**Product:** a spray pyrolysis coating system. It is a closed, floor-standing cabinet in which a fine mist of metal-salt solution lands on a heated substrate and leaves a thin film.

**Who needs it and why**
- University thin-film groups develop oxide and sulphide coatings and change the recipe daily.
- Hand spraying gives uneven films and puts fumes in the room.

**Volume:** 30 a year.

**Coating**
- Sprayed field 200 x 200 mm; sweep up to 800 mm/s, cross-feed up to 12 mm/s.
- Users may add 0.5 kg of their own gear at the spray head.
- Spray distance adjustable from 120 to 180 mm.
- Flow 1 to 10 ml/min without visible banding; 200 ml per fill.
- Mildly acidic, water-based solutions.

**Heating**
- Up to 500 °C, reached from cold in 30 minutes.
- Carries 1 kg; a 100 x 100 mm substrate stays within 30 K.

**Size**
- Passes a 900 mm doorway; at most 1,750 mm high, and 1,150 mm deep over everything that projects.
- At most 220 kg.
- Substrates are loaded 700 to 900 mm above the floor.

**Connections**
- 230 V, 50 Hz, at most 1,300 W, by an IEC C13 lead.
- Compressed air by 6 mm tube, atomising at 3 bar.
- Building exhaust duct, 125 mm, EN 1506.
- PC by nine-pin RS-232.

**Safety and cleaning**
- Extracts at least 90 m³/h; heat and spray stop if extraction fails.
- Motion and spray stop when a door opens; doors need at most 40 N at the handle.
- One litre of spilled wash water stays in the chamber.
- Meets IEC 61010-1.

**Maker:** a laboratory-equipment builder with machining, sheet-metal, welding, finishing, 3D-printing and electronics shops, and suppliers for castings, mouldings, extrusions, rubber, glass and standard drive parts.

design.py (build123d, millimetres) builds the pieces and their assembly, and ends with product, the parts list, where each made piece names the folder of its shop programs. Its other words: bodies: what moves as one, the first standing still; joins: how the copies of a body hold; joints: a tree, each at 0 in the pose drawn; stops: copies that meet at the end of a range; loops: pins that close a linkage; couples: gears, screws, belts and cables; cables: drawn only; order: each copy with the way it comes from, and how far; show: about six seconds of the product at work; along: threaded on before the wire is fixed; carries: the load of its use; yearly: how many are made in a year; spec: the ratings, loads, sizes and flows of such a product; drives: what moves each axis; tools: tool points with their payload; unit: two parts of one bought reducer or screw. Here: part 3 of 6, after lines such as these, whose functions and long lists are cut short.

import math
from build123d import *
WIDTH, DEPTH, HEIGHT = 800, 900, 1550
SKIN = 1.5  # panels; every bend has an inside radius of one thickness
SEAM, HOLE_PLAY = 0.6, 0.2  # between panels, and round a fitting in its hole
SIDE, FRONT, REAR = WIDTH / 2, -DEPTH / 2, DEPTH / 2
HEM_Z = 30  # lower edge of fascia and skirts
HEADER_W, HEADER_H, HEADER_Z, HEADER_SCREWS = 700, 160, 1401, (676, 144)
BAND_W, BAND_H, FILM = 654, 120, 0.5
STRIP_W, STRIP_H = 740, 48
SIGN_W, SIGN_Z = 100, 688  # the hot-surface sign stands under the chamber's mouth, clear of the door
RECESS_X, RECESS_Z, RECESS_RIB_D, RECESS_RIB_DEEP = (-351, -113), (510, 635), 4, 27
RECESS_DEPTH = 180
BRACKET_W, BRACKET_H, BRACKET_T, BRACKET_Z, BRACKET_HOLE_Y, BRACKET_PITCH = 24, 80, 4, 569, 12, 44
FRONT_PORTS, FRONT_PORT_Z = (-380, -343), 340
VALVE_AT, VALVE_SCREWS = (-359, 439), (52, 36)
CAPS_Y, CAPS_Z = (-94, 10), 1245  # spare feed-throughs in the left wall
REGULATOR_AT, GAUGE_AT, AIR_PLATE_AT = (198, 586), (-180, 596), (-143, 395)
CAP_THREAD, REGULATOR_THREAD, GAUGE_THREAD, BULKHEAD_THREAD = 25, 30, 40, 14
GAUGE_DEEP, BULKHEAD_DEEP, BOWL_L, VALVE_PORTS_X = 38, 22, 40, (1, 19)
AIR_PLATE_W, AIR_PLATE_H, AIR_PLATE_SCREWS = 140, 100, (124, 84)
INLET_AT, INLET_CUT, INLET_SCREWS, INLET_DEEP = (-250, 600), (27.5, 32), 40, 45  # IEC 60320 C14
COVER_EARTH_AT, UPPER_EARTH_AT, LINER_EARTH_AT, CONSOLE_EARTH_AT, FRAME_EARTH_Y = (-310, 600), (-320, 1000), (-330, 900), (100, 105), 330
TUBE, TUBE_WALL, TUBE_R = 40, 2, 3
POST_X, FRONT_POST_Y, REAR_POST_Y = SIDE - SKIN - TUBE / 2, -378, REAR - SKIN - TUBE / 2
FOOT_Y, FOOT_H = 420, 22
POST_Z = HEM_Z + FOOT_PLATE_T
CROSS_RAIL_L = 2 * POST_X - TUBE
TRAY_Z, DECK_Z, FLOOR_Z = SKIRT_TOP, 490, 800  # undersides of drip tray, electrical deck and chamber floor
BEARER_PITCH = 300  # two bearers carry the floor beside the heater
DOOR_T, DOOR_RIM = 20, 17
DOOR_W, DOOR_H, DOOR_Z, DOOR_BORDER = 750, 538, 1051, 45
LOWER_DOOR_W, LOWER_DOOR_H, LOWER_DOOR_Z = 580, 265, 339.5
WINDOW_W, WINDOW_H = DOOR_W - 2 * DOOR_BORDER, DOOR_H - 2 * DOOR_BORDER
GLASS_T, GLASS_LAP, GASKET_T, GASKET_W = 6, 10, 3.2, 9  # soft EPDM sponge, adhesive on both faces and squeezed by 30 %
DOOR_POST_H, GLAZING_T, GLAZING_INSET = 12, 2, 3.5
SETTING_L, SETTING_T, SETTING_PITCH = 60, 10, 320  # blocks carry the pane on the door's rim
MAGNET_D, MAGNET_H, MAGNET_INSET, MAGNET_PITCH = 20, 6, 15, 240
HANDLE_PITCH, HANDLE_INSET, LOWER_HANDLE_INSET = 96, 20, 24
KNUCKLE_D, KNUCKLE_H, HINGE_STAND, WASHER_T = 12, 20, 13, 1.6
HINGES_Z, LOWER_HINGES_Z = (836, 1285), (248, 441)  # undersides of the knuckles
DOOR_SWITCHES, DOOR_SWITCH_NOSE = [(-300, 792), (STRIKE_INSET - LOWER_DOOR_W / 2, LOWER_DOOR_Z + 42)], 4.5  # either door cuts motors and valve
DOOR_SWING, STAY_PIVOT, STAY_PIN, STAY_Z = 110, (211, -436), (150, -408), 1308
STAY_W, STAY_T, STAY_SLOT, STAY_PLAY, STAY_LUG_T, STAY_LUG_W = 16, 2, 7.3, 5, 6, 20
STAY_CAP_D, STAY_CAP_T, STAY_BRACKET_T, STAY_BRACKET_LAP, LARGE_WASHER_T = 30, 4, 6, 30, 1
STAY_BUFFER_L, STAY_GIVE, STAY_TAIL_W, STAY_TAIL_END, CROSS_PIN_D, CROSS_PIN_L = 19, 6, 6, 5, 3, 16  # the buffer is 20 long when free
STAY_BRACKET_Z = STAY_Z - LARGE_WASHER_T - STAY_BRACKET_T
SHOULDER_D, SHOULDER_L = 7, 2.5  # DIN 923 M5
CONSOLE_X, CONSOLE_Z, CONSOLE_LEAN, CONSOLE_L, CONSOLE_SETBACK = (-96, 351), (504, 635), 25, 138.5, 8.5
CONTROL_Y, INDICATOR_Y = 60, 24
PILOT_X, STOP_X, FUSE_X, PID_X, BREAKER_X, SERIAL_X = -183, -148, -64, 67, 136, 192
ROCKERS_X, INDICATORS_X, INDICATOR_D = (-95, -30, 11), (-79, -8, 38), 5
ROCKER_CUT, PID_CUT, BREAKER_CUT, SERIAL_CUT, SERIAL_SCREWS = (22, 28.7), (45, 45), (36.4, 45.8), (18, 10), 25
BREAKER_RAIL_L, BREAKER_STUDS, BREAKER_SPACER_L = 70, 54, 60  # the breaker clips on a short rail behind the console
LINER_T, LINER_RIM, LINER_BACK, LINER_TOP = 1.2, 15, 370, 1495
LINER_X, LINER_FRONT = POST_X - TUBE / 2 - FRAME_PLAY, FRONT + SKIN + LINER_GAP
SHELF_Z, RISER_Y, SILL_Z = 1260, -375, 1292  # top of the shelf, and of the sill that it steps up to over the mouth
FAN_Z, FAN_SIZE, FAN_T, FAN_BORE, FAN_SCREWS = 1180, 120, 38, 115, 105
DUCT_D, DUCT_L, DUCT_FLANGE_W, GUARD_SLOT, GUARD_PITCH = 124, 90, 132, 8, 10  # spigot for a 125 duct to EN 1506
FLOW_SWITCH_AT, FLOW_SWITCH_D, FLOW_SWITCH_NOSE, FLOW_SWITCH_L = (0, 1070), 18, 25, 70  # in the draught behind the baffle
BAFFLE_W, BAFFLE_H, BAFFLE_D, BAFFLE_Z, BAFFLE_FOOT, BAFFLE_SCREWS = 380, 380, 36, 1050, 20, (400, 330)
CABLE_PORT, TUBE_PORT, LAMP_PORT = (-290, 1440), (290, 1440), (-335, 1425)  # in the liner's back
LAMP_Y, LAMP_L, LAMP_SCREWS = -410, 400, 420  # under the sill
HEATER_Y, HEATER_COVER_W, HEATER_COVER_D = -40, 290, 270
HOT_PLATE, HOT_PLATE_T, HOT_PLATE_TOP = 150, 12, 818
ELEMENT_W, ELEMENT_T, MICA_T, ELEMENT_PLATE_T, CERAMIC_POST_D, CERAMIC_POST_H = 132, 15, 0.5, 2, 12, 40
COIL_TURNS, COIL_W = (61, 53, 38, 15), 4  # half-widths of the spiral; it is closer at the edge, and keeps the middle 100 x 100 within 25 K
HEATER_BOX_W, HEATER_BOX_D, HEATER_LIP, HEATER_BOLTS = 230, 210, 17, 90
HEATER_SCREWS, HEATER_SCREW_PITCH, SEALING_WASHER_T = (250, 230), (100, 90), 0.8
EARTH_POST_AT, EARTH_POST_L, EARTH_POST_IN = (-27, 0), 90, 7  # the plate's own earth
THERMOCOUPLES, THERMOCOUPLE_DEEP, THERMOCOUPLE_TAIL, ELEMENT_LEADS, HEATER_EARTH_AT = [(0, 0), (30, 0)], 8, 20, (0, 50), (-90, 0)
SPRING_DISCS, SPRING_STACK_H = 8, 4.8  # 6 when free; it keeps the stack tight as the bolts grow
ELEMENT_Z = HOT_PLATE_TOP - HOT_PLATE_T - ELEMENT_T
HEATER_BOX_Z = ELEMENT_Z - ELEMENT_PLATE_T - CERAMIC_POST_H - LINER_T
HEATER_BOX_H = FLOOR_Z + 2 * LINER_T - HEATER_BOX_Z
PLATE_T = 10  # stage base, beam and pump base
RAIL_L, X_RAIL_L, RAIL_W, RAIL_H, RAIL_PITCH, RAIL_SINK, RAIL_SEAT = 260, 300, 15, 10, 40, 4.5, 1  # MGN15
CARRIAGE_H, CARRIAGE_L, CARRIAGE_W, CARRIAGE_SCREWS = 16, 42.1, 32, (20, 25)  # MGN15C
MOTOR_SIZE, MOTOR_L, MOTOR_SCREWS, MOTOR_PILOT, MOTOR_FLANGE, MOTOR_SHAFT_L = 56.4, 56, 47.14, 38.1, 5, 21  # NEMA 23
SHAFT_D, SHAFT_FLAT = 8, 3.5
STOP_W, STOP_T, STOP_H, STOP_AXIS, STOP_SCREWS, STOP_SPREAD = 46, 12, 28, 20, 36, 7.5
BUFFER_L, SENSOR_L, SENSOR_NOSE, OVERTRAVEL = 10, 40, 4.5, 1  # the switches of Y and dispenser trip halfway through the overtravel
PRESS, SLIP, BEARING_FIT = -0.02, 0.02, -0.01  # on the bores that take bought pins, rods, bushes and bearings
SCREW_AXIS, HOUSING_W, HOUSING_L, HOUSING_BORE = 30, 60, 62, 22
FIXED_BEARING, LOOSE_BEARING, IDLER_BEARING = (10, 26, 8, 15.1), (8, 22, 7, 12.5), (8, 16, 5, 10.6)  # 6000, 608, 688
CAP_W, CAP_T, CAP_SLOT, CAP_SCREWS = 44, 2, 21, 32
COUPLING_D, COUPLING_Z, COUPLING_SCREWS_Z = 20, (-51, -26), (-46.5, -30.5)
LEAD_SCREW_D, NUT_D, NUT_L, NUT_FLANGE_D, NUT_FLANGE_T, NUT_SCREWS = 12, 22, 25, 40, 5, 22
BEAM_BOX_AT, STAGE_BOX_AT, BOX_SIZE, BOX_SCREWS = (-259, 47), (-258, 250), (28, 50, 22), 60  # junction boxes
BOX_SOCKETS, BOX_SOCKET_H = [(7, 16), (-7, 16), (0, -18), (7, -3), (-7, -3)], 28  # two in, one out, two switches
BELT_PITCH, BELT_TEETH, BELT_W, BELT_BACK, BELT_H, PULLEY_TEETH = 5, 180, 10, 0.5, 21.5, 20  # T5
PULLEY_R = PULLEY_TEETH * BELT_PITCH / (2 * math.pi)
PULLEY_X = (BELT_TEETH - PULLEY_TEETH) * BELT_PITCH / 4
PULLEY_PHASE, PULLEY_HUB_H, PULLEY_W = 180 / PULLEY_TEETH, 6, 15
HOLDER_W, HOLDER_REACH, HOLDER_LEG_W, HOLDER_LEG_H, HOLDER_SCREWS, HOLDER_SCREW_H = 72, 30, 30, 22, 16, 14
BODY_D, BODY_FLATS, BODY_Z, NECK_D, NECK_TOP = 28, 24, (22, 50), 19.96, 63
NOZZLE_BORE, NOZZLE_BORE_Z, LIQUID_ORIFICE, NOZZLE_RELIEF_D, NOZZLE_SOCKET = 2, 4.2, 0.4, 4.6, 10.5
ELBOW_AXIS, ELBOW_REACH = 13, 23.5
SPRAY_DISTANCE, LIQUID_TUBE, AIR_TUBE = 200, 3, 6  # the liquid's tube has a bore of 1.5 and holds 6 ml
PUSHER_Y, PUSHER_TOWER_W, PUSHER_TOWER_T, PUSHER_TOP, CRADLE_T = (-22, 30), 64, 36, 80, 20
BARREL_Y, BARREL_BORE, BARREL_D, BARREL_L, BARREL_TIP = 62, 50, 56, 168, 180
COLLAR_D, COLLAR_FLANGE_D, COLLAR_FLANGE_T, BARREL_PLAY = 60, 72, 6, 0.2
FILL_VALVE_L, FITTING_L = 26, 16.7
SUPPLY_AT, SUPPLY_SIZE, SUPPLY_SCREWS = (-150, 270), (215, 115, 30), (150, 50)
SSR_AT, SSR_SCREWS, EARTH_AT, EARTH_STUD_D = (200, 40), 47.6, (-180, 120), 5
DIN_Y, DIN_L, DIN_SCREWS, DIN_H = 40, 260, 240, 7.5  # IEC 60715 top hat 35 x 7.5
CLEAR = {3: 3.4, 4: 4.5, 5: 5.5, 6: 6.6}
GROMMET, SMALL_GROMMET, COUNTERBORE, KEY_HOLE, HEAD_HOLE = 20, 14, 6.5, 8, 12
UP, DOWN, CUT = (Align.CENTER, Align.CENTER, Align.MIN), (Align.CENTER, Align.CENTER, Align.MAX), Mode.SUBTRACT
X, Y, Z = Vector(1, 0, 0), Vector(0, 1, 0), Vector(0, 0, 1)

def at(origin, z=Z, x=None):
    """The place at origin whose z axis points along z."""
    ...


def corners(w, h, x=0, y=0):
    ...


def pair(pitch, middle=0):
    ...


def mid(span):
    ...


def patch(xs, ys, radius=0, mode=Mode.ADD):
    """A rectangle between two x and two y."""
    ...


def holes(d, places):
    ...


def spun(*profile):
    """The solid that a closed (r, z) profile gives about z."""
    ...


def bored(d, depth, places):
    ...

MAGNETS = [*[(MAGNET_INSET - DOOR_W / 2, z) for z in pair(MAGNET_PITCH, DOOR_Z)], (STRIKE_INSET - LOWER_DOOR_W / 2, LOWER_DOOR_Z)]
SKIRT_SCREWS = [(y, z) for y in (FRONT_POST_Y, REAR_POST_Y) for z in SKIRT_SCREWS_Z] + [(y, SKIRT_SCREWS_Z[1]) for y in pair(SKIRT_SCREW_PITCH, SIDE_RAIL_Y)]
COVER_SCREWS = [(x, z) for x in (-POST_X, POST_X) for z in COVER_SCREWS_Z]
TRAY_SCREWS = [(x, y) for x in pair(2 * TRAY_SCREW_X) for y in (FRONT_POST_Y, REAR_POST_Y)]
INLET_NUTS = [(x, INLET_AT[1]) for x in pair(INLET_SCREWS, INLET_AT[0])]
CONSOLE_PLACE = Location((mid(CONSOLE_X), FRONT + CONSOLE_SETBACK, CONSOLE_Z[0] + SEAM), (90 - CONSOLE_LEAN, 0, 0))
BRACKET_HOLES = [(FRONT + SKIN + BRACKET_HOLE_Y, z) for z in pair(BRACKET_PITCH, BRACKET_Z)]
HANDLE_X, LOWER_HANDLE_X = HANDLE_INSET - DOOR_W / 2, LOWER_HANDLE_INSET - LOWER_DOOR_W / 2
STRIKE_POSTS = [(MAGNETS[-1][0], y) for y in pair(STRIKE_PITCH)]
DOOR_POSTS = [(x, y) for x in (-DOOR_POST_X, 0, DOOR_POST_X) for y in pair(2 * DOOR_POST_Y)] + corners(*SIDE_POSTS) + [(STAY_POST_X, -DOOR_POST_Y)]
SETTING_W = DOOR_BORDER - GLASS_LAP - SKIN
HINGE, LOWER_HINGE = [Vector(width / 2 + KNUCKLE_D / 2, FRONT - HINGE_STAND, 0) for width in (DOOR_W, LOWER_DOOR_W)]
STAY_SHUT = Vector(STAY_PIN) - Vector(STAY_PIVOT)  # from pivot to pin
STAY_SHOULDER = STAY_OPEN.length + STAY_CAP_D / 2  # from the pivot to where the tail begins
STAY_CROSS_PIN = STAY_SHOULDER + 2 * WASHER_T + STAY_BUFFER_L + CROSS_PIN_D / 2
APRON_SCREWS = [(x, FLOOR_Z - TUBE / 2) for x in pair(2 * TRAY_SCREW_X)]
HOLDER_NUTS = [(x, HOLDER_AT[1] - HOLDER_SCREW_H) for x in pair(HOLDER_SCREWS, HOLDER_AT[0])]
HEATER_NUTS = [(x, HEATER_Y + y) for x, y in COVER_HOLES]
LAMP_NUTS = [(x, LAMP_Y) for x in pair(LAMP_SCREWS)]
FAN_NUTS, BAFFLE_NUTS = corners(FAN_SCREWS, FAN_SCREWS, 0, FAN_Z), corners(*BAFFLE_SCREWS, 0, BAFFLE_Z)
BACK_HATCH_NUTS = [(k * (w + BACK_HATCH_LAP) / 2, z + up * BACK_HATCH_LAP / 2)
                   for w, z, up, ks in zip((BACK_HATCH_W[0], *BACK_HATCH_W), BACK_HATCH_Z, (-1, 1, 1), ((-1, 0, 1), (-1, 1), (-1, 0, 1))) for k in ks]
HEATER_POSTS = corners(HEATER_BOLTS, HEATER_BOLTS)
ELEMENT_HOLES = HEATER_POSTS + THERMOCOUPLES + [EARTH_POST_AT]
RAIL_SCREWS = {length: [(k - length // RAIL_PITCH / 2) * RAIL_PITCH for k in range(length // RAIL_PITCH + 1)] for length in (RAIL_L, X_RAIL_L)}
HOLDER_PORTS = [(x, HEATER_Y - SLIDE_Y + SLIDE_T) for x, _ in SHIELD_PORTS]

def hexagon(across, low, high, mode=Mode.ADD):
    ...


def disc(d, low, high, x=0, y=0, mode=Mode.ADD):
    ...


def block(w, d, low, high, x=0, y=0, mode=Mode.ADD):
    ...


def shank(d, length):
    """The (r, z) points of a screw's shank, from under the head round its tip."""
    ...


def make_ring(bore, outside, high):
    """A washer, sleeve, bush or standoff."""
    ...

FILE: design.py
def make_lead_bush():
    with BuildPart() as bush:
        add(spun((4, 3), (9, 3), (9, 0), (SMALL_GROMMET / 2 - 0.1, 0), (SMALL_GROMMET / 2 - 0.1, -6), (4, -6)))
    return bush.part


def make_inner_ring(bearing):
    return make_ring(bearing[0], bearing[3], bearing[2])


def make_outer_ring(bearing):
    _, outside, width, inner = bearing
    with BuildPart() as ring:  # with its balls and seals
        disc(outside, 0, width)
        disc(inner + 0.1, 0, width, mode=CUT)
        for z in (0, width - 0.3):
            disc(outside - 3, z, z + 0.3, mode=CUT)
    return ring.part


def make_o_ring(bore, cord):
    with BuildPart() as ring:
        Torus((bore + cord) / 2, cord / 2)
    return ring.part


def make_foot_stud():
    with BuildPart() as stud:
        disc(12, 0, 50)
        hexagon(17, -7, 0)
        disc(14, -16, -7)
    return stud.part


def make_foot_base():
    with BuildPart() as base:
        add(spun((0, -FOOT_H), (25, -FOOT_H), (25, 6 - FOOT_H), (12, -9), (7, -9), (7, -16), (0, -16)))
    return base.part


def make_window_glass():
    with BuildPart() as glass:
        block(WINDOW_W + 2 * GLASS_LAP, WINDOW_H + 2 * GLASS_LAP, 0, GLASS_T)
    return glass.part


def make_handle_end():
    with BuildPart() as end:
        with BuildSketch(Plane.YZ):
            Polygon((40, 0), (57, 0), (57, 18), (44, 46), (34, 46), (34, 30), (40, 18), align=None)
        extrude(amount=7.5, both=True)
        fillet(end.edges().filter_by(Axis.X).filter_by_position(Axis.Z, 10, 50), 2)
        bored(5, 11, [at((0, HANDLE_PITCH / 2), -Z)])
    return end.part


def make_handle_tube():
    with BuildPart() as tube:
        with BuildSketch(Plane.XZ):
            with Locations((0, 38)):
                Circle(6)
        extrude(amount=34, both=True)
    return tube.part


def make_pot_magnet():
    with BuildPart() as magnet:
        add(spun((2.25, 0), (MAGNET_D / 2, 0), (MAGNET_D / 2, MAGNET_H), (4.75, MAGNET_H), (2.25, MAGNET_H - 2.5)))
    return magnet.part


def make_warning_sign():
    with BuildPart() as sign:  # its print is not drawn
        with BuildSketch():
            Polygon((-SIGN_W / 2, 0), (SIGN_W / 2, 0), (0, SIGN_W * math.sqrt(3) / 2), align=None)
        extrude(amount=FILM)
    return sign.part


def rail_section(play):
    w, waist, h = RAIL_W / 2 + play, 6.3 + play, RAIL_H
    with BuildSketch(Plane.YZ) as section:
        Polygon((0, -play), (w, -play), (w, 0.45 * h), (waist, 0.58 * h), (waist, 0.68 * h), (w, 0.8 * h), (w, h + play), (0, h + play), align=None)
        mirror(about=Plane.YZ)
    return section.sketch


def make_guide_rail(length):
    with BuildPart() as rail:
        extrude(rail_section(0), amount=length / 2, both=True)
        with Locations(*[(x, 0, RAIL_H) for x in RAIL_SCREWS[length]]):
            CounterBoreHole(1.75, 3, RAIL_SINK)
    return rail.part


def make_guide_carriage():
    with BuildPart() as carriage:
        block(26.7, CARRIAGE_W, 4, CARRIAGE_H)
        block(CARRIAGE_L, CARRIAGE_W - 1, 4, CARRIAGE_H - 0.6)  # end caps and wipers
        extrude(rail_section(0.05), amount=CARRIAGE_L, both=True, mode=CUT)
        bored(3, 4, [(x, y, CARRIAGE_H) for x, y in corners(*CARRIAGE_SCREWS)])
    return carriage.part


def make_stepper(rear=-10):
    with BuildPart() as motor:  # rear: how far the shaft stands out behind
        block(MOTOR_SIZE, MOTOR_SIZE, -MOTOR_L, 0)
        chamfer(motor.edges().filter_by(Axis.Z), 4)
        with Locations((0, 0, -MOTOR_FLANGE)), PolarLocations(MOTOR_SCREWS / math.sqrt(2) + 10, 4, 45):
            Box(29.6, 9.6, MOTOR_L, align=DOWN, mode=CUT)  # room for the screws
        disc(MOTOR_PILOT, 0, 1.6)
        disc(SHAFT_D + 0.1, -MOTOR_L - rear - 0.05, 1.6, mode=CUT)
        bored(5.1, MOTOR_FLANGE, corners(MOTOR_SCREWS, MOTOR_SCREWS))
        block(14, 8, 3 - MOTOR_L, 12 - MOTOR_L, y=MOTOR_SIZE / 2)  # keyed socket
    return motor.part


def make_stepper_shaft(rear=-10):
    with BuildPart() as shaft:
        disc(SHAFT_D, -MOTOR_L - rear, MOTOR_SHAFT_L)
        for low in [MOTOR_SHAFT_L - 15] + [-MOTOR_L - rear] * (rear > 0):
            block(SHAFT_D, SHAFT_D, low, low + 15, y=SHAFT_FLAT + SHAFT_D / 2, mode=CUT)
    return shaft.part


def make_lead_screw(bearing_z):
    journal, end = FIXED_BEARING[0], COUPLING_Z[1] - 11
    with BuildPart() as screw:
        disc(SHAFT_D, end, -23)
        disc(journal, -23, 0)
        disc(14, 0, 6)
        disc(LEAD_SCREW_D, 6, bearing_z - 2)
        disc(LOOSE_BEARING[0], bearing_z - 2, bearing_z + LOOSE_BEARING[2] + 2)
        block(SHAFT_D, SHAFT_D, end, COUPLING_Z[1], y=SHAFT_FLAT + SHAFT_D / 2, mode=CUT)
    return screw.part


def make_lock_nut():
    with BuildPart() as nut:
        add(spun((5, 0), (6.75, 0), (9, 1.3), (9, 4), (5, 4)))
        with PolarLocations(9, 4):
            Box(4, 3, 4, align=UP, mode=CUT)
    return nut.part


def make_lead_nut():
    with BuildPart() as nut:
        disc(NUT_FLANGE_D, -NUT_FLANGE_T, 0)
        disc(NUT_D, 0, NUT_L)
        disc(LEAD_SCREW_D + 0.1, -NUT_FLANGE_T, NUT_L, mode=CUT)
        bored(CLEAR[4], NUT_FLANGE_T, corners(NUT_SCREWS, NUT_SCREWS))
    return nut.part


def make_coupling():
    with BuildPart() as coupling:
        disc(COUPLING_D, *COUPLING_Z)
        disc(SHAFT_D, *COUPLING_Z, mode=CUT)
        for k in (-1, 0, 1):  # flexure slits
            block(COUPLING_D, COUPLING_D, *pair(0.6, mid(COUPLING_Z) + 2.5 * k), x=(COUPLING_D / 2 - 5) * (1 if k else -1), mode=CUT)
        bored(4, COUPLING_D / 2, [at((0, COUPLING_D / 2, z), Y) for z in COUPLING_SCREWS_Z])
    return coupling.part


def toothed_rim(bore):
    """A flanged T5 wheel about z = 0."""
    with BuildSketch(Plane.XY.offset(1.5 - PULLEY_W / 2)) as teeth:
        Circle(PULLEY_R - BELT_BACK)
        with PolarLocations(PULLEY_R - BELT_BACK, PULLEY_TEETH):
            Polygon((0.3, 1.7), (-1.95, 0.9), (-1.95, -0.9), (0.3, -1.7), align=None, mode=CUT)
    extrude(teeth.sketch, amount=PULLEY_W - 3)
    for z in (-PULLEY_W / 2, PULLEY_W / 2 - 1.5):
        disc(36, z, z + 1.5)
    disc(bore, -PULLEY_W, PULLEY_W, mode=CUT)


def make_drive_pulley():
    with BuildPart() as pulley:
        disc(23, PULLEY_W / 2, PULLEY_W / 2 + PULLEY_HUB_H)
        toothed_rim(SHAFT_D)
        bored(4, 11.5, [at((0, 11.5, (PULLEY_W + PULLEY_HUB_H) / 2), Y)])
    return pulley.part


def make_idler_pulley():
    with BuildPart() as pulley:
        toothed_rim(IDLER_BEARING[1] - 2)
        disc(IDLER_BEARING[1] + BEARING_FIT, -IDLER_BEARING[2], PULLEY_W, mode=CUT)
    return pulley.part


def belt_point(s, out):
    """The point s along the belt's pitch line and so far outside it."""
    half = BELT_TEETH * BELT_PITCH / 2
    side, s = (1, s) if s < half else (-1, s - half)
    turn = max(s - 2 * PULLEY_X, 0) / PULLEY_R
    return side * (min(s, 2 * PULLEY_X) - PULLEY_X + (PULLEY_R + out) * math.sin(turn)), side * (PULLEY_R + out) * math.cos(turn)


def make_belt():
    tooth = [(-1.325, 0), (-0.888, 1.2), (0.888, 1.2), (1.325, 0)]
    inside = [belt_point((k + 0.5) * BELT_PITCH + s, -BELT_BACK - deep) for k in range(BELT_TEETH) for s, deep in tooth]
    with BuildPart() as belt:
        with BuildSketch():
            SlotCenterToCenter(2 * PULLEY_X, 2 * (PULLEY_R + BELT_BACK))
            Polygon(*inside[::-1], align=None, mode=CUT)
        extrude(amount=BELT_W / 2, both=True)
    return belt.part


def make_buffer():
    with BuildPart() as buffer:
        add(spun((0, BUFFER_L), (4, BUFFER_L), (5, BUFFER_L - 1), (5, 0), *shank(4, 10)))
    return buffer.part


def make_proximity_switch():
    with BuildPart() as switch:  # z = 0 is its sensing face
        disc(8, -SENSOR_L, 0)
    return switch.part


def make_flow_switch():
    with BuildPart() as switch:  # z = 0 is its tip
        disc(FLOW_SWITCH_D, -FLOW_SWITCH_L, -8)
        disc(9, -8, 0)
    return switch.part


def make_junction_box():
    with BuildPart() as box:
        block(BOX_SIZE[0], BOX_SIZE[1], 0, BOX_SIZE[2])
        block(12, BOX_SCREWS + 10, 0, 3)
        bored(CLEAR[4], 3, [(0, y, 3) for y in pair(BOX_SCREWS)])
        for x, y in BOX_SOCKETS:  # keyed sockets
            disc(9, BOX_SIZE[2], BOX_SOCKET_H, x, y)
    return box.part

def make_needle():
    with BuildPart() as needle:
        add(spun((0, NOZZLE_BORE_Z - 0.3), (0.1, NOZZLE_BORE_Z - 0.3), (0.6, NOZZLE_BORE_Z + 4), (0.6, NECK_TOP - 6.5), (4, NECK_TOP - 6.5), (4, NECK_TOP), (7, NECK_TOP),
                 (7, NECK_TOP + 6), (4.5, NECK_TOP + 6), (4.5, NECK_TOP + 14), (6, NECK_TOP + 16), (6, NECK_TOP + 30), (0, NECK_TOP + 30)))
    return needle.part


def make_elbow(tube):
    with BuildPart() as elbow:
        disc(5, -4, 0)
        hexagon(8, 0, 4)
        disc(9, 4, ELBOW_AXIS)
        with Locations(at((-5, 0, ELBOW_AXIS), X)):
            Cylinder(tube / 2 + 3.3, ELBOW_REACH + 5, align=UP)
        bored(tube, 15, [at((ELBOW_REACH, 0, ELBOW_AXIS), X)])
        bored(2.5, ELBOW_REACH + 1, [at((ELBOW_REACH, 0, ELBOW_AXIS), X)])
        disc(2.5, -4, ELBOW_AXIS, mode=CUT)
    return elbow.part


def make_tube_fitting():
    with BuildPart() as fitting:
        disc(5, -4, 0)
        hexagon(10, 0, 4)
        disc(9.8, 4, FITTING_L)
        disc(LIQUID_TUBE, 1.7, FITTING_L, mode=CUT)
        disc(2, -4, 2, mode=CUT)
    return fitting.part


def make_fill_valve():
    with BuildPart() as valve:  # the barrel is filled, and the line rinsed, by the Luer socket at its side; its plug is drawn with it
        block(16, 16, 0, FILL_VALVE_L)
        disc(5, -5, 0)
        with Locations(at((8, 0, FILL_VALVE_L / 2), X)):
            Cylinder(3.5, 9, align=UP)
        with Locations(at((0, 8, FILL_VALVE_L / 2), Y)):
            Cylinder(5, 4, align=UP)
        block(4, 8, FILL_VALVE_L / 2 - 11, FILL_VALVE_L / 2 + 11, y=16)
        bored(4.3, 8, [at((17, 0, FILL_VALVE_L / 2), X)])
        disc(5, FILL_VALVE_L - 6, FILL_VALVE_L, mode=CUT)
        disc(2, -5, FILL_VALVE_L, mode=CUT)
    return valve.part


def make_barrel_glass():
    with BuildPart() as glass:
        disc(BARREL_D, 2, BARREL_L)
        disc(BARREL_BORE, 2, BARREL_L, mode=CUT)
    return glass.part


def make_barrel_collar():
    with BuildPart() as collar:
        disc(COLLAR_FLANGE_D, 0.1, COLLAR_FLANGE_T)
        disc(COLLAR_D, COLLAR_FLANGE_T, CRADLE_T + 4)
        disc(BARREL_D, 2, CRADLE_T + 4, mode=CUT)
        disc(BARREL_BORE + 2, 0, 2, mode=CUT)
    return collar.part


def make_barrel_end():
    r, bore = BARREL_D / 2, BARREL_BORE / 2
    with BuildPart() as end:
        add(spun((1, BARREL_L - 5), (bore, BARREL_L - 5), (bore, BARREL_L), (r, BARREL_L), (r, BARREL_L - 10), (COLLAR_D / 2, BARREL_L - 10), (COLLAR_D / 2, BARREL_L + 4),
                 (8, BARREL_TIP), (2.5, BARREL_TIP), (2.5, BARREL_TIP - 6), (1, BARREL_TIP - 6)))
    return end.part


def coil_track():
    """The square spiral that the nichrome coil follows."""
    points = [(COIL_TURNS[0], -COIL_TURNS[0])]
    for r, inner in zip(COIL_TURNS, (*COIL_TURNS[1:], 0)):
        points += [(r, r), (-r, r), (-r, -r), (inner, -r)]
    with BuildSketch(Plane.XY.offset(ELEMENT_T - MICA_T - COIL_W)) as track:
        for ends in zip(points, points[1:]):
            patch(*[(min(span) - COIL_W / 2, max(span) + COIL_W / 2) for span in zip(*ends)])
    return track.sketch


def make_element_tile():
    with BuildPart() as tile:
        block(ELEMENT_W, ELEMENT_W, 0, ELEMENT_T - MICA_T)
        extrude(coil_track(), amount=COIL_W, mode=CUT)
        bored(6, ELEMENT_T, [(x, y, ELEMENT_T) for x, y in ELEMENT_HOLES])
    return tile.part


def make_mica_sheet():
    with BuildPart() as sheet:
        block(ELEMENT_W, ELEMENT_W, ELEMENT_T - MICA_T, ELEMENT_T)
        bored(6, ELEMENT_T, [(x, y, ELEMENT_T) for x, y in ELEMENT_HOLES])
    return sheet.part


def make_heating_coil():
    with BuildPart() as coil:  # with the cement that buries it
        extrude(coil_track(), amount=COIL_W)
    return coil.part


def make_insulation():
    high = HEATER_BOX_H - LINER_T
    with BuildPart() as board:
        block(HEATER_BOX_W - 2 * LINER_T - 0.4, HEATER_BOX_D - 2 * LINER_T - 0.4, 0, high)
        chamfer(board.edges().group_by(Axis.Z)[0], 2)
        block(ELEMENT_W + 2, ELEMENT_W + 2, CERAMIC_POST_H - 0.5, high, mode=CUT)
        bored(CERAMIC_POST_D + 0.4, high, [(x, y, high) for x, y in HEATER_POSTS + THERMOCOUPLES])
        bored(10, high, [(x, y, high) for x, y in (ELEMENT_LEADS, EARTH_POST_AT)])
        bored(GROMMET, 3, [at(ELEMENT_LEADS, -Z)])
    return board.part


def make_thermocouple():
    with BuildPart() as probe:  # z = 0 seats under the heater box
        disc(3, 0, HOT_PLATE_TOP - HOT_PLATE_T + THERMOCOUPLE_DEEP - HEATER_BOX_Z)
        disc(6, 0, 8)
        hexagon(10, -5, 0)
        disc(6, -THERMOCOUPLE_TAIL, -5)
    return probe.part


def make_fan():
    with BuildPart() as fan:
        with BuildSketch(Plane.XY, Plane.XY.offset(FAN_T - 5)):
            RectangleRounded(FAN_SIZE, FAN_SIZE, 6)
        extrude(amount=5)
        disc(FAN_SIZE - 0.4, 0, FAN_T)
        for x, y in corners(FAN_SCREWS, FAN_SCREWS):
            disc(10, 0, FAN_T, x, y)
        disc(FAN_BORE, 0, FAN_T, mode=CUT)
        disc(64, 0, FAN_T - 1)
        with Locations((0, 0, 2.5)), PolarLocations(45, 3):
            Box(28, 5, 5)
        with Locations((0, 0, 21)), PolarLocations(42, 5):
            Box(24, 38, 1.5, rotation=(40, 0, 0))
        bored(4.3, FAN_T, [(x, y, FAN_T) for x, y in corners(FAN_SCREWS, FAN_SCREWS)])
    return fan.part


def make_chamber_lamp():
    with BuildPart() as lamp:
        block(LAMP_L, 30, 0, 25)
        fillet(lamp.edges().filter_by(Axis.X).group_by(Axis.Z)[-1], 12)
        block(LAMP_SCREWS + 16, 20, 0, 2)
        bored(CLEAR[4], 2, [(x, 0, 2) for x in pair(LAMP_SCREWS)])
    return lamp.part


# Panel devices: z = 0 is the panel's front, and the body lies behind it

PANEL_T = SKIN + FILM
BREAKER_RAIL_Z = -PANEL_T - BREAKER_SPACER_L - 1


def make_pilot_lamp():
    with BuildPart() as lamp:
        disc(22, 0, 7)
        fillet(lamp.edges().group_by(Axis.Z)[-1], 3)
        disc(16, -34, 0)
    return lamp.part


def make_stop_body():
    with BuildPart() as body:
        disc(29.5, 0, 11)
        disc(22, -13, 0)
        block(15, 15, -47, -13)  # the terminals of its two NC contacts
        disc(18.1, 4.9, 11, mode=CUT)
    return body.part


def make_stop_head():
    with BuildPart() as head:
        disc(40, 20, 39)
        fillet(head.edges().group_by(Axis.Z)[-1], 9)
        disc(18, 10, 20)
    return head.part


def snap_body(w, h, depth):
    """A body that passes a cut-out of w x h, with a sprung wedge above and below."""
    block(w - 0.3, h - 0.3, -depth, 0)
    with BuildSketch(Plane.YZ) as wedges:
        Polygon((h / 2 - 0.2, -PANEL_T), (h / 2 + 0.5, -PANEL_T), (h / 2 - 0.2, -PANEL_T - 9), align=None)
        mirror(about=Plane.YZ)
    extrude(wedges.sketch, amount=w / 5, both=True)


def make_rocker_switch():
    with BuildPart() as switch:
        block(25, 31, 0, 2.2)
        snap_body(*ROCKER_CUT, 17)
        with BuildSketch(Plane.YZ):
            Polygon((-12.5, 2), (12.5, 2), (12.5, 3), (0, 3.5), (-12.5, 7), align=None)
        extrude(amount=9.5, both=True)
        with Locations((0, 0, -17)), GridLocations(11, 10, 2, 2):
            Box(6.3, 0.8, 9, align=DOWN)
    return switch.part


def make_fuse_holder():
    with BuildPart() as holder:
        disc(16, 0, 4)
        disc(12.5, 4, 14)
        disc(12, -30, 0)
    return holder.part


def make_indicator():
    with BuildPart() as indicator:
        disc(INDICATOR_D + 1.5, 0, 1.5)
        fillet(indicator.edges().group_by(Axis.Z)[-1], 1)
        add(spun((0, 0), (2.45, 0), (2.45, -PANEL_T), (2.85, -PANEL_T), (2.2, -PANEL_T - 4), (2.2, -12), (0, -12)))
    return indicator.part


def make_temperature_controller():
    with BuildPart() as case:
        block(48, 48, 0, 11)
        chamfer(case.edges().group_by(Axis.Z)[-1], 1.5)
        block(41, 30, 10.4, 11, y=6, mode=CUT)
        with Locations((0, -16.5, 11)), GridLocations(10, 0, 4, 1):
            Cylinder(3.5, 0.6, align=UP)
        snap_body(*PID_CUT, 84)
    return case.part


def make_breaker():
    with BuildPart() as breaker:  # two modules to DIN 43880
        with Locations((0, 0, BREAKER_RAIL_Z)):
            add(make_rail_device(35.6, 81, 44, 2))
        block(35.6, 45, BREAKER_RAIL_Z + DIN_H + 44, 12)
        block(0.6, 45, 11.6, 12, mode=CUT)  # seam between the poles
    return breaker.part


def make_breaker_toggle():
    with BuildPart() as toggle:
        for x in pair(18):
            block(9, 13, 12, 17, x, -1)
        block(32, 6, 17, 23, y=3)
    return toggle.part


def make_serial_socket():
    with BuildPart() as socket:  # DE-9
        block(31, 12.5, -PANEL_T - 3, -PANEL_T)
        block(19, 11, -PANEL_T - 12, -PANEL_T - 3)
        with BuildSketch(Plane.XY.offset(-PANEL_T)) as shell:
            Polygon((-7, -4), (7, -4), (8.5, 4), (-8.5, 4), align=None)
            fillet(shell.vertices(), 2)
        extrude(amount=6)
        bored(3, 3, [(x, 0, -PANEL_T) for x in pair(SERIAL_SCREWS)])
    return socket.part


def make_mains_inlet():
    with BuildPart() as inlet:
        with BuildSketch():
            RectangleRounded(50, 36, 6)
            holes(CLEAR[3], [(x, 0) for x in pair(INLET_SCREWS)])
        extrude(amount=3)
        with BuildSketch():
            RectangleRounded(INLET_CUT[0] - 0.5, INLET_CUT[1] - 0.5, 2)
        extrude(amount=-INLET_DEEP)
        block(24, 16, -14, 3, y=5, mode=CUT)
        for x, y in ((-7, 3), (7, 3), (0, 7)):
            block(2, 4, -14, 0, x, y)
    return inlet.part


def make_port_cap():
    with BuildPart() as cap:
        disc(37, 0, 16)
        fillet(cap.edges().group_by(Axis.Z)[-1], 3)
        disc(24, 14.5, 16, mode=CUT)
        disc(CAP_THREAD, -10, 0)
    return cap.part


def make_regulator():
    with BuildPart() as regulator:  # its body bears on the wall's inside
        disc(REGULATOR_THREAD, -SKIN, 5)
        disc(12, 5, 14)
        block(40, 40, -45, -SKIN)
        with Locations(at((0, -20, -23), -Y)):
            Cylinder(17, BOWL_L, align=UP)  # the filter bowl hangs down, and drains by itself
    return regulator.part


def make_gauge():
    with BuildPart() as gauge:
        block(56, 56, 0, 3)
        block(46, 46, 1, 3, mode=CUT)
        disc(GAUGE_THREAD, -25, 0)
        disc(12, -GAUGE_DEEP, -25)
    return gauge.part


def make_gauge_face():
    with BuildPart() as face:
        block(46, 46, 1, 2)
    return face.part


def make_bulkhead():
    with BuildPart() as bulkhead:
        hexagon(17, 0, 4)
        disc(12, 4, 12)
        disc(BULKHEAD_THREAD, -BULKHEAD_DEEP, 0)
        disc(6, -BULKHEAD_DEEP, 12, mode=CUT)
    return bulkhead.part


def make_air_valve():
    with BuildPart() as valve:
        block(VALVE_SCREWS[0] + 10, VALVE_SCREWS[1] + 10, 0, 8)
        block(36, 24, 8, 32, x=10, y=-8)
        block(24, 30, 8, 32, x=10, y=19)  # coil
        for x in VALVE_PORTS_X:
            with Locations(at((x, -20, 20), -Y)):
                Cylinder(6, 14, align=UP)
        bored(4, 8, [(x, y, 8) for x, y in corners(*VALVE_SCREWS)])
        bored(CLEAR[4], 30, [(x, y, 38) for x, y in corners(*VALVE_SCREWS)])
    return valve.part


def make_power_supply():
    w, d, h = SUPPLY_SIZE
    with BuildPart() as supply:
        block(w, d, 0, h)
        block(17, 9 * 9.5, h / 2, h, x=w / 2 - 8.5, mode=CUT)  # terminals
        with Locations((-10, 0, h)), GridLocations(12, 0, 14, 1):
            Box(4, d - 30, 1, align=DOWN, mode=CUT)
        bored(4, 6, [at(p, -Z) for p in corners(*SUPPLY_SCREWS)])
    return supply.part


def make_solid_state_relay():
    with BuildPart() as relay:
        block(60, 45, 0, 23)
        for x in pair(SSR_SCREWS + 2):
            block(12, 10, 3, 23, x, mode=CUT)
        bored(CLEAR[4], 3, [(x, 0, 3) for x in pair(SSR_SCREWS)])
    return relay.part


def make_ring_terminal():
    with BuildPart() as terminal:
        disc(9.5, 0, 0.8)
        block(8, 4, 0, 0.8, x=6)
        block(12, 5, 0, 5, x=16)
        disc(5.3, 0, 0.8, mode=CUT)
    return terminal.part


def make_din_rail(length, screws, hole):
    with BuildPart() as rail:
        with BuildSketch(Plane.YZ):
            Polygon((0, 0), (13.5, 0), (13.5, DIN_H - 1), (17.5, DIN_H - 1), (17.5, DIN_H), (12.5, DIN_H), (12.5, 1), (0, 1), align=None)
            mirror(about=Plane.YZ)
        extrude(amount=length / 2, both=True)
        bored(hole, 1, [(x, 0, 1) for x in pair(screws)])
    return rail.part


def make_rail_device(w, d, h, poles):
    """Switchgear whose foot clips on the rail's lips."""
    with BuildPart() as device:
        block(w, d, DIN_H - 3.5, DIN_H + h)
        block(w, 35, DIN_H - 1, DIN_H, mode=CUT)
        block(w, 33.6, 0, DIN_H, mode=CUT)
        with Locations((0, 0, DIN_H + h)), GridLocations(w / poles, d - 14, poles, 2):
            Cylinder(2.2, 4, align=DOWN, mode=CUT)
    return device.part


# Where every copy stands

PLACES = {}
HERE, FLIP = Location(), Rot(0, 180, 0)


def put(piece, *places):
    """Adds copies of a piece and gives their names."""
    known = PLACES.setdefault(piece, [])
    known += places
    return [f"{piece}-{len(known) - len(places) + n + 1}" for n in range(len(places))]


def place_of(copy):
    piece, _, number = copy.rpartition("-")
    return PLACES[piece][int(number) - 1]


def on(frame, points, z=0):
    return [frame * Pos(x, y, z) for x, y in points]


def under(frame, points, z=0):
    return [place * FLIP for place in on(frame, points, z)]


def cap_screws(d, length, places):
    return put(f"Cap screw M{d}x{length}", *places)


def button_screws(d, length, places):
    return put(f"Button screw M{d}x{length}", *places)


def clinch_nuts(d, places):
    return put(f"Clinch nut M{d}", *places)


def limit_switches(faces, thickness, switch="Proximity switch", nose=SENSOR_NOSE):
    """Proximity switches that stand out of these faces, and the nuts that lock them from behind."""
    return (put(switch, *[face * Pos(0, 0, nose) for face in faces]),
            put("Thin nut M8x1", *[face * Pos(0, 0, -wall) * FLIP for face, wall in zip(faces, thickness)]))


def earthing(far_face, sheet, *angles, stud="Earth stud", tag="Ring terminal"):
    """A stud pressed through a sheet from its far face (or welded on by its flange), a ring terminal at each angle, and the nut."""
    tags = [far_face * Pos(0, 0, sheet + 0.8 * k) * Rot(0, 0, angle) for k, angle in enumerate(angles)]
    return put(stud, far_face), put(tag, *tags), put("Flange nut M5", tags[-1] * Pos(0, 0, 0.8))


SIDES = (-1, 1)
FRONT_FACE, REAR_FACE, BACK = [at((0, y, 0), -Y, X) for y in (FRONT, REAR, LINER_BACK)]
LEFT_WALL, RIGHT_WALL = at((-SIDE, 0, 0), X, Y), at((SIDE - SKIN, 0, 0), X, Y)


def on_left_wall(y, z):
    return at((-SIDE, y, z), -X, -Y)


def side_rails_at(z):
    return [at((s * POST_X, FRONT_POST_Y + TUBE / 2, z), Y, s * X) for s in SIDES]


def cross_rails_at(z, ys=(FRONT_POST_Y, REAR_POST_Y)):
    return [at((-CROSS_RAIL_L / 2, y, z - TUBE / 2), X, Z) for y in ys]


# Frame and shell
front_posts = put("Front post", *[at((s * POST_X, FRONT_POST_Y, POST_Z), Z, s * X) for s in SIDES])
rear_posts = [put(piece, Pos(s * POST_X, REAR_POST_Y, POST_Z))[0] for piece, s in zip(("Left rear post", "Rear post"), SIDES)]
side_rails = put("Base rail", *side_rails_at(TRAY_Z - TUBE / 2)) + put("Side rail", *side_rails_at(DECK_Z - TUBE / 2), *side_rails_at(FLOOR_Z - TUBE / 2))
cross_rails = (put("Deck rail", *cross_rails_at(TRAY_Z), *cross_rails_at(DECK_Z))
               + put("Cross rail", *cross_rails_at(HEIGHT - SKIN), *cross_rails_at(FLOOR_Z, [FRONT_POST_Y])))
floor_rails = (put("Cross rail", *cross_rails_at(FLOOR_Z, pair(BEARER_PITCH, HEATER_Y)))
               + put("Deck rail", at((-CROSS_RAIL_L / 2, LINER_BACK - LINER_T - TUBE / 2, FLOOR_Z - TUBE / 2), X, Y)))
FEET = [at((s * POST_X, k * FOOT_Y, 0), Z, -k * X) for k in SIDES for s in SIDES]
foot_plates = put("Foot plate", *[foot * Pos(0, 0, HEM_Z) for foot in FEET])
foot_studs, foot_bases = [put(piece, *[foot * Pos(0, 0, FOOT_H) for foot in FEET]) for piece in ("Foot stud", "Foot base")]
foot_nuts = put("Thin nut M12", *[foot * Pos(0, 0, HEM_Z) * FLIP for foot in FEET])
frame_stud, frame_tags, frame_nut = earthing(Pos(-POST_X, FRAME_EARTH_Y, DECK_Z), 0.8, 270, 90, stud="Weld stud M5")
fascia, left_panel, right_panel = put("Fascia", FRONT_FACE), put("Left panel", LEFT_WALL), put("Right panel", RIGHT_WALL)
roof = put("Roof", Pos(0, 0, HEIGHT - SKIN))
fascia_nuts = clinch_nuts(4, under(FRONT_FACE, corners(*HEADER_SCREWS, 0, HEADER_Z) + MAGNETS, -SKIN))
brackets = put("Bracket", *[at((x, FRONT + SKIN, BRACKET_Z), X, Y) for span in (RECESS_X, CONSOLE_X) for x in (span[0] + SEAM - BRACKET_T, span[1] - SEAM)])
skirts = put("Skirt", LEFT_WALL, RIGHT_WALL)
SKIRT_HEADS, COVER_HEADS = under(LEFT_WALL, SKIRT_SCREWS) + on(RIGHT_WALL, SKIRT_SCREWS, SKIN), under(REAR_FACE, COVER_SCREWS)
TRAY_HEADS, DECK_HEADS = [on(HERE, TRAY_SCREWS, z + SKIN) for z in (TRAY_Z, DECK_Z)]
flush_nuts = put("Rivet nut M4", *[head * Pos(0, 0, -SKIN) for head in SKIRT_HEADS + COVER_HEADS + TRAY_HEADS + DECK_HEADS], *under(BACK, APRON_SCREWS, LINER_T))
skirt_screws = button_screws(4, 12, SKIRT_HEADS)
upper_cover, lower_cover = put("Upper rear cover", REAR_FACE), put("Lower rear cover", REAR_FACE)
cover_screws = button_screws(4, 12, COVER_HEADS)
inlet = put("Mains inlet", *under(REAR_FACE, [INLET_AT]))
inlet_nuts, inlet_screws = clinch_nuts(3, on(REAR_FACE, INLET_NUTS, SKIN)), button_screws(3, 8, under(REAR_FACE, INLET_NUTS, -3))
cover_stud, cover_tags, cover_nut = earthing(REAR_FACE * Pos(*COVER_EARTH_AT), SKIN, 90, 270)
upper_stud, upper_tag, upper_nut = earthing(REAR_FACE * Pos(*UPPER_EARTH_AT), SKIN, 90)
HEADER = FRONT_FACE * Pos(0, HEADER_Z)
header, header_band = put("Header", HEADER), put("Header band", HEADER * Pos(0, 0, SKIN))
header_screws = button_screws(4, 8, on(HEADER, corners(*HEADER_SCREWS), SKIN))
trim_strip = put("Trim strip", HEADER * Pos(0, (HEADER_H + STRIP_H) / 2))
warning_sign = put("Warning sign", FRONT_FACE * Pos(0, SIGN_Z))
front_grommets = put("Small grommet", *on(FRONT_FACE, [(x, FRONT_PORT_Z) for x in FRONT_PORTS]))
magnets = put("Door magnet", *on(FRONT_FACE, MAGNETS[:-1])) + put("Pot magnet", *on(FRONT_FACE, MAGNETS[-1:]))  # weaker ones for the chamber door, which has two
magnet_screws = put("Countersunk screw M4x10", *on(FRONT_FACE, MAGNETS, MAGNET_H - 0.27))
door_seal = put("Door seal", FRONT_FACE * Pos(0, DOOR_Z))
door_switches = put("Door switch", *on(FRONT_FACE, DOOR_SWITCHES, DOOR_SWITCH_NOSE))
door_switch_nuts = put("Thin nut M8x1", *on(FRONT_FACE, DOOR_SWITCHES), *under(FRONT_FACE, DOOR_SWITCHES, -SKIN))

# Air parts
port_caps = put("Port cap", *[on_left_wall(y, CAPS_Z) for y in CAPS_Y])
port_nuts = put("Port nut", *[on_left_wall(y, CAPS_Z) * Pos(0, 0, -SKIN) * FLIP for y in CAPS_Y])
REGULATOR, GAUGE, AIR_PLATE = [on_left_wall(*point) for point in (REGULATOR_AT, GAUGE_AT, AIR_PLATE_AT)]
regulator, regulator_nut = put("Regulator", REGULATOR), put("Regulator nut", REGULATOR)
gauge, gauge_face, gauge_nut = put("Gauge", GAUGE), put("Gauge face", GAUGE), put("Gauge nut", GAUGE * Pos(0, 0, -SKIN) * FLIP)
air_plate, bulkhead, bulkhead_nut = put("Air plate", AIR_PLATE), put("Bulkhead fitting", AIR_PLATE * Pos(0, 0, SKIN)), put("Bulkhead nut", AIR_PLATE * FLIP)
air_plate_nuts = clinch_nuts(4, under(AIR_PLATE, corners(*AIR_PLATE_SCREWS), -SKIN))
air_plate_screws = button_screws(4, 8, on(AIR_PLATE, corners(*AIR_PLATE_SCREWS), SKIN))
VALVE = under(FRONT_FACE, [VALVE_AT], -SKIN)[0]
valve, valve_screws = put("Air valve", VALVE), button_screws(4, 8, on(FRONT_FACE, corners(*VALVE_SCREWS, *VALVE_AT)))

# Console and recess
PANEL = CONSOLE_PLACE * Pos(0, 0, PANEL_T)


def on_panel(*xs, y=CONTROL_Y):
    return on(PANEL, [(x, y) for x in xs])


console, overlay = put("Console", CONSOLE_PLACE), put("Console overlay", CONSOLE_PLACE * Pos(0, 0, SKIN))
pilot_lamp, fuse_holder = put("Pilot lamp", *on_panel(PILOT_X)), put("Fuse holder", *on_panel(FUSE_X))
stop_body, stop_head = put("Stop button body", *on_panel(STOP_X)), put("Stop button head", *on_panel(STOP_X))
panel_nuts = [put(piece, *under(PANEL, [(x, CONTROL_Y)], -PANEL_T))[0] for piece, x in (("Pilot lamp nut", PILOT_X), ("Stop button nut", STOP_X), ("Fuse holder nut", FUSE_X))]
start_switch, rockers = put("Start switch", *on_panel(ROCKERS_X[0])), put("Rocker switch", *on_panel(*ROCKERS_X[1:]))
indicators = put("Indicator", *on_panel(*INDICATORS_X, y=INDICATOR_Y))
controller = put("Temperature controller", *on_panel(PID_X))
breaker, breaker_toggle = put("Breaker", *on_panel(BREAKER_X)), put("Breaker toggle", *on_panel(BREAKER_X))
BREAKER_POSTS = [(x, CONTROL_Y) for x in pair(BREAKER_STUDS, BREAKER_X)]
breaker_studs, breaker_spacers = put("Clinch stud", *under(PANEL, BREAKER_POSTS, -FILM)), put("Hexagon spacer", *under(PANEL, BREAKER_POSTS, -PANEL_T))
breaker_rail, breaker_screws = put("Breaker rail", PANEL * Pos(BREAKER_X, CONTROL_Y, BREAKER_RAIL_Z)), button_screws(5, 10, under(PANEL, BREAKER_POSTS, BREAKER_RAIL_Z))
serial_socket, serial_screws = put("Serial socket", *on_panel(SERIAL_X)), put("Jack post", *on_panel(*pair(SERIAL_SCREWS, SERIAL_X)))
console_stud, console_tag, console_nut = earthing(*under(CONSOLE_PLACE, [CONSOLE_EARTH_AT], SKIN), SKIN, 0)
recess = put("Recess", Pos(mid(RECESS_X), FRONT + RECESS_DEPTH / 2, RECESS_Z[0] + SEAM))
recess_lid = put("Recess lid", Pos(mid(RECESS_X), FRONT, RECESS_Z[1] - SEAM))
recess_rib = put("Recess rib", at((mid(RECESS_X), FRONT + RECESS_RIB_DEEP, RECESS_Z[0] + SEAM + SKIN + RECESS_RIB_D / 2), X))
recess_screws, console_screws = [button_screws(4, 6, [at((x - s * (SEAM + SKIN), y, z), -s * X) for x, s in zip(span, SIDES) for y, z in BRACKET_HOLES])
                                 for span in (RECESS_X, CONSOLE_X)]

# Doors
DOOR, LOWER_DOOR = at((0, FRONT - DOOR_T, DOOR_Z), Y, X), at((0, FRONT - DOOR_T, LOWER_DOOR_Z), Y, X)
KNUCKLES = [Pos(axis + Z * z) for axis, heights in ((HINGE, HINGES_Z), (LOWER_HINGE, LOWER_HINGES_Z)) for z in heights]
HANDLES = under(DOOR, [(HANDLE_X, 0)]) + under(LOWER_DOOR, [(LOWER_HANDLE_X, 0)])
knuckles = put("Hinge knuckle", *KNUCKLES)
lugs, hinge_pins = [put(piece, *[knuckle * Pos(0, 0, -WASHER_T - KNUCKLE_H) for knuckle in KNUCKLES]) for piece in ("Hinge lug", "Hinge pin")]
hinge_washers = put("Washer M6", *[knuckle * Pos(0, 0, -WASHER_T) for knuckle in KNUCKLES])
handles = [put("Handle end", handle, handle * Rot(0, 0, 180)) + put("Handle tube", handle) for handle in HANDLES]
handle_screws = [button_screws(5, 10, under(handle, [(0, y) for y in pair(HANDLE_PITCH)], -SKIN)) for handle in HANDLES]
door_frame, door_posts = put("Door frame", DOOR), put("Weld boss M4", *on(DOOR, DOOR_POSTS, SKIN))
gaskets = put("Glass gasket", DOOR * Pos(0, 0, SKIN), DOOR * Pos(0, 0, DOOR_POST_H - GASKET_T))
glass = put("Window glass", DOOR * Pos(0, 0, (SKIN + DOOR_POST_H - GLASS_T) / 2))
glazing_frame = put("Glazing frame", DOOR * Pos(0, 0, DOOR_POST_H))
glazing_screws = button_screws(4, 8, on(DOOR, DOOR_POSTS, DOOR_POST_H + GLAZING_T))
setting_blocks = put("Setting block", *on(DOOR, [(x, (DOOR_H - SETTING_W) / 2 - SKIN) for x in pair(SETTING_PITCH)], SKIN),
                     *[place * Rot(0, 0, 90) for place in on(DOOR, [(x, 0) for x in pair(DOOR_W - 2 * SKIN - SETTING_W)], SKIN)])
STAY = at((*STAY_PIVOT, STAY_Z), Z, STAY_SHUT)
STAY_TAIL = STAY * at((STAY_SHOULDER, 0, STAY_T / 2), X)
stay, stay_lug, pivot_screw = put("Door stay", STAY), put("Stay lug", Pos(*STAY_PIVOT, STAY_Z - STAY_LUG_T)), put("Shoulder screw", Pos(*STAY_PIVOT, STAY_Z))
stay_buffer, buffer_washers = put("Stay buffer", STAY_TAIL * Pos(0, 0, WASHER_T)), put("Large washer M6", STAY_TAIL, STAY_TAIL * Pos(0, 0, WASHER_T + STAY_BUFFER_L))
cross_pin = put("Spring pin", STAY * Pos(STAY_CROSS_PIN, 0, STAY_T / 2))
stay_bracket, stay_washer = put("Stay bracket", Pos(*STAY_PIN, STAY_BRACKET_Z)), put("Large washer M4", Pos(*STAY_PIN, STAY_Z - LARGE_WASHER_T))
stay_cap, stay_cap_screw = put("Stay cap", Pos(*STAY_PIN, STAY_Z)), button_screws(4, 12, on(HERE, [STAY_PIN], STAY_Z + SHOULDER_L + STAY_CAP_T))
lower_door, strike_posts = put("Lower door", LOWER_DOOR), put("Weld boss M4", *on(LOWER_DOOR, STRIKE_POSTS, SKIN))
strike = put("Strike plate", LOWER_DOOR * Pos(MAGNETS[-1][0], 0, DOOR_POST_H))
strike_screws = button_screws(4, 8, on(LOWER_DOOR, STRIKE_POSTS, DOOR_POST_H + GLAZING_T))

# Liner, exhaust and lamp
FLOOR, SHELF, SILL, CEILING = Pos(0, 0, FLOOR_Z), Pos(0, 0, SHELF_Z - LINER_T), Pos(0, 0, SILL_Z), Pos(0, 0, LINER_TOP) * FLIP
liner_floor, liner_ceiling, liner_back = put("Liner floor", FLOOR), put("Liner ceiling", CEILING), put("Liner back", BACK)
liner_sides = put("Liner side", *[at((x, 0, 0), X, Y) for x in (-LINER_X, LINER_X - LINER_T)])
liner_shelf, sill_nuts = put("Liner shelf", SHELF), clinch_nuts(4, on(SILL, LAMP_NUTS))
apron_washers, apron_screws = put("Washer M4", *under(BACK, APRON_SCREWS)), button_screws(4, 12, under(BACK, APRON_SCREWS, -0.8))
floor_nuts, ceiling_nuts = clinch_nuts(4, under(FLOOR, HEATER_NUTS)), clinch_nuts(4, on(HERE, HOLDER_NUTS, LINER_TOP))
back_nuts = clinch_nuts(4, on(BACK, FAN_NUTS + BACK_HATCH_NUTS, LINER_T) + under(BACK, BAFFLE_NUTS))
liner_hatch, hatch_screws = put("Liner hatch", BACK), button_screws(4, 6, under(BACK, BACK_HATCH_NUTS, -LINER_T))
glands, gland_nuts = put("Cable gland", *on(BACK, [CABLE_PORT, TUBE_PORT], LINER_T)), put("Port nut", *under(BACK, [CABLE_PORT, TUBE_PORT]))
lamp_grommets = put("Small grommet", SILL * Pos(LAMP_PORT[0], LAMP_Y), *under(BACK, [LAMP_PORT]))
liner_stud, liner_tags, liner_nut = earthing(*under(BACK, [LINER_EARTH_AT], LINER_T), LINER_T, 270, 90)
baffle = put("Baffle", *under(BACK, [(0, BAFFLE_Z)], LINER_T + BAFFLE_D))
baffle_screws = button_screws(4, 8, on(BACK, BAFFLE_NUTS, 2 * LINER_T))
FAN = under(BACK, [(0, FAN_Z)])[0]
fan, duct_flange, duct_collar = put("Exhaust fan", FAN), put("Duct flange", FAN * Pos(0, 0, FAN_T)), put("Duct collar", FAN * Pos(0, 0, FAN_T + SKIN))
duct_guard, fan_screws = put("Duct guard", FAN * Pos(0, 0, FAN_T + DUCT_L)), cap_screws(4, 45, under(BACK, FAN_NUTS, -FAN_T - SKIN))
FLOW_SWITCH = BACK * Pos(*FLOW_SWITCH_AT, LINER_T + FLOW_SWITCH_NOSE)
flow_switch, flow_switch_nuts = put("Air-flow switch", FLOW_SWITCH), put("Thin nut M18x1", *on(BACK, [FLOW_SWITCH_AT], LINER_T), *under(BACK, [FLOW_SWITCH_AT]))
lamp, lamp_screws = put("Chamber lamp", *under(SILL, [(0, LAMP_Y)], -LINER_T)), button_screws(4, 6, under(SILL, LAMP_NUTS, -LINER_T - 2))

# Heater
HEATER = Pos(0, HEATER_Y, 0)
heater_box, insulation = put("Heater box", HEATER * Pos(0, 0, HEATER_BOX_Z)), put("Insulation", HEATER * Pos(0, 0, HEATER_BOX_Z + LINER_T))
probe_nuts = clinch_nuts(6, on(HEATER, THERMOCOUPLES, HEATER_BOX_Z + LINER_T))
lead_grommet = put("Lead bush", *on(HEATER, [ELEMENT_LEADS], HEATER_BOX_Z + LINER_T))
ceramic_posts = put("Ceramic post", *on(HEATER, HEATER_POSTS, HEATER_BOX_Z + LINER_T))
element_plate = put("Element plate", HEATER * Pos(0, 0, ELEMENT_Z - ELEMENT_PLATE_T))
tile, coil, mica = [put(piece, HEATER * Pos(0, 0, ELEMENT_Z)) for piece in ("Element tile", "Heating coil", "Mica sheet")]
hot_plate = put("Hot plate", HEATER * Pos(0, 0, HOT_PLATE_TOP - HOT_PLATE_T))
heater_washers = put("Washer M5", *under(HEATER, HEATER_POSTS, HEATER_BOX_Z))
heater_springs = put("Spring stack", *under(HEATER, HEATER_POSTS, HEATER_BOX_Z - 1))

heater_bolts = cap_screws(5, 70, under(HEATER, HEATER_POSTS, HEATER_BOX_Z - 1 - SPRING_STACK_H))
thermocouples = put("Thermocouple", *on(HEATER, THERMOCOUPLES, HEATER_BOX_Z))
heater_stud, heater_tag, heater_nut = earthing(*under(HEATER, [HEATER_EARTH_AT], HEATER_BOX_Z + LINER_T), LINER_T, 0, tag="Silicone ring terminal")
EARTH_POST = HEATER * Pos(*EARTH_POST_AT, HOT_PLATE_TOP - HOT_PLATE_T + EARTH_POST_IN - EARTH_POST_L)
POST_TAG = EARTH_POST * Pos(0, 0, 8) * FLIP
earth_post, post_tag, post_nuts = put("Earth post", EARTH_POST), put("Silicone ring terminal", POST_TAG), put("Flange nut M5", POST_TAG * FLIP, POST_TAG * Pos(0, 0, 0.8))
heater_gasket, heater_cover, heater_collar = [put(piece, HEATER * Pos(0, 0, FLOOR_Z + k * LINER_T)) for k, piece in enumerate(("Heater gasket", "Heater cover", "Heater collar"), 1)]
sealing_washers = put("Sealing washer", *on(HERE, HEATER_NUTS, FLOOR_Z + 3 * LINER_T))
heater_screws = button_screws(4, 8, on(HERE, HEATER_NUTS, FLOOR_Z + 3 * LINER_T + SEALING_WASHER_T))


def screw_drive(name, frame, nut_z, end_z, feet, dowels, pieces=("Stepper motor", "Stepper shaft")):
    """The copies of one screw drive, by their part in it."""
    fixed = [frame * Pos(0, 0, -k * FIXED_BEARING[2]) for k in (1, 2)]
    motor, end, nut = [frame * Pos(0, 0, z) for z in (-HOUSING_L, end_z, nut_z)]
    below = [[frame * at((x, -SCREW_AXIS - PLATE_T, z), -Y) for x, z in points] for points in (feet, dowels)]
    return {
        "frame": frame, "housing": put("Drive housing", frame), "screw": put(f"{name} lead screw", frame),
        "inner": put("Bearing 6000 inner ring", *fixed), "outer": put("Bearing 6000 outer ring", *fixed),
        "lock nut": put("Lock nut", fixed[1] * FLIP), "coupling": put("Coupling", frame),
        "set screws": put("Set screw M4x5", *[frame * at((0, SHAFT_FLAT + 5, z), Y) for z in COUPLING_SCREWS_Z]),
        "cap": put("Bearing cap", frame), "cap screws": cap_screws(3, 10, on(frame, corners(CAP_SCREWS, CAP_SCREWS), CAP_T)),
        "motor": put(pieces[0], motor), "shaft": put(pieces[1], motor),
        "motor screws": cap_screws(5, 16, under(motor, corners(MOTOR_SCREWS, MOTOR_SCREWS), -MOTOR_FLANGE)),
        "end inner": put("Bearing 608 inner ring", end), "end outer": put("Bearing 608 outer ring", end),
        "nut": put(f"{name} lead nut", nut), "nut screws": cap_screws(4, 16, under(nut, corners(NUT_SCREWS, NUT_SCREWS), -NUT_FLANGE_T)),
        "feet": cap_screws(5, 20, below[0]), "dowels": put("Dowel 4x16", *[place * FLIP for place in below[1]]),
    }


def guides(piece, length, frames):
    """Rails and their screws; each frame lies in the middle of a rail's seat."""
    return put(piece, *frames), cap_screws(3, 12, [place for frame in frames for place in on(frame, [(x, 0) for x in RAIL_SCREWS[length]], RAIL_H - RAIL_SINK)])


def end_stops(faces, length, above=0):
    """Stop blocks with their buffers, and their screws, which may hold something above them too."""
    screws = [face * at((x, STOP_H - STOP_AXIS + above, -STOP_T / 2), Y) for face in faces for x in pair(STOP_SCREWS)]
    return {"blocks": put("Stop block", *faces), "screws": cap_screws(4, length, screws), "buffers": put("Buffer", *[face * Pos(STOP_SPREAD, 0) for face in faces])}


def tube_holder(frame):
    """A holder, its two glands and their nuts."""
    return put("Tube holder", frame), put("Tube gland", *on(frame, HOLDER_PORTS, SKIN)), put("Gland nut", *under(frame, HOLDER_PORTS))


def holder_screws(frame):
    return button_screws(4, 8, [frame * at((x, -SKIN, HOLDER_SCREW_H), -Y) for x in pair(HOLDER_SCREWS)])
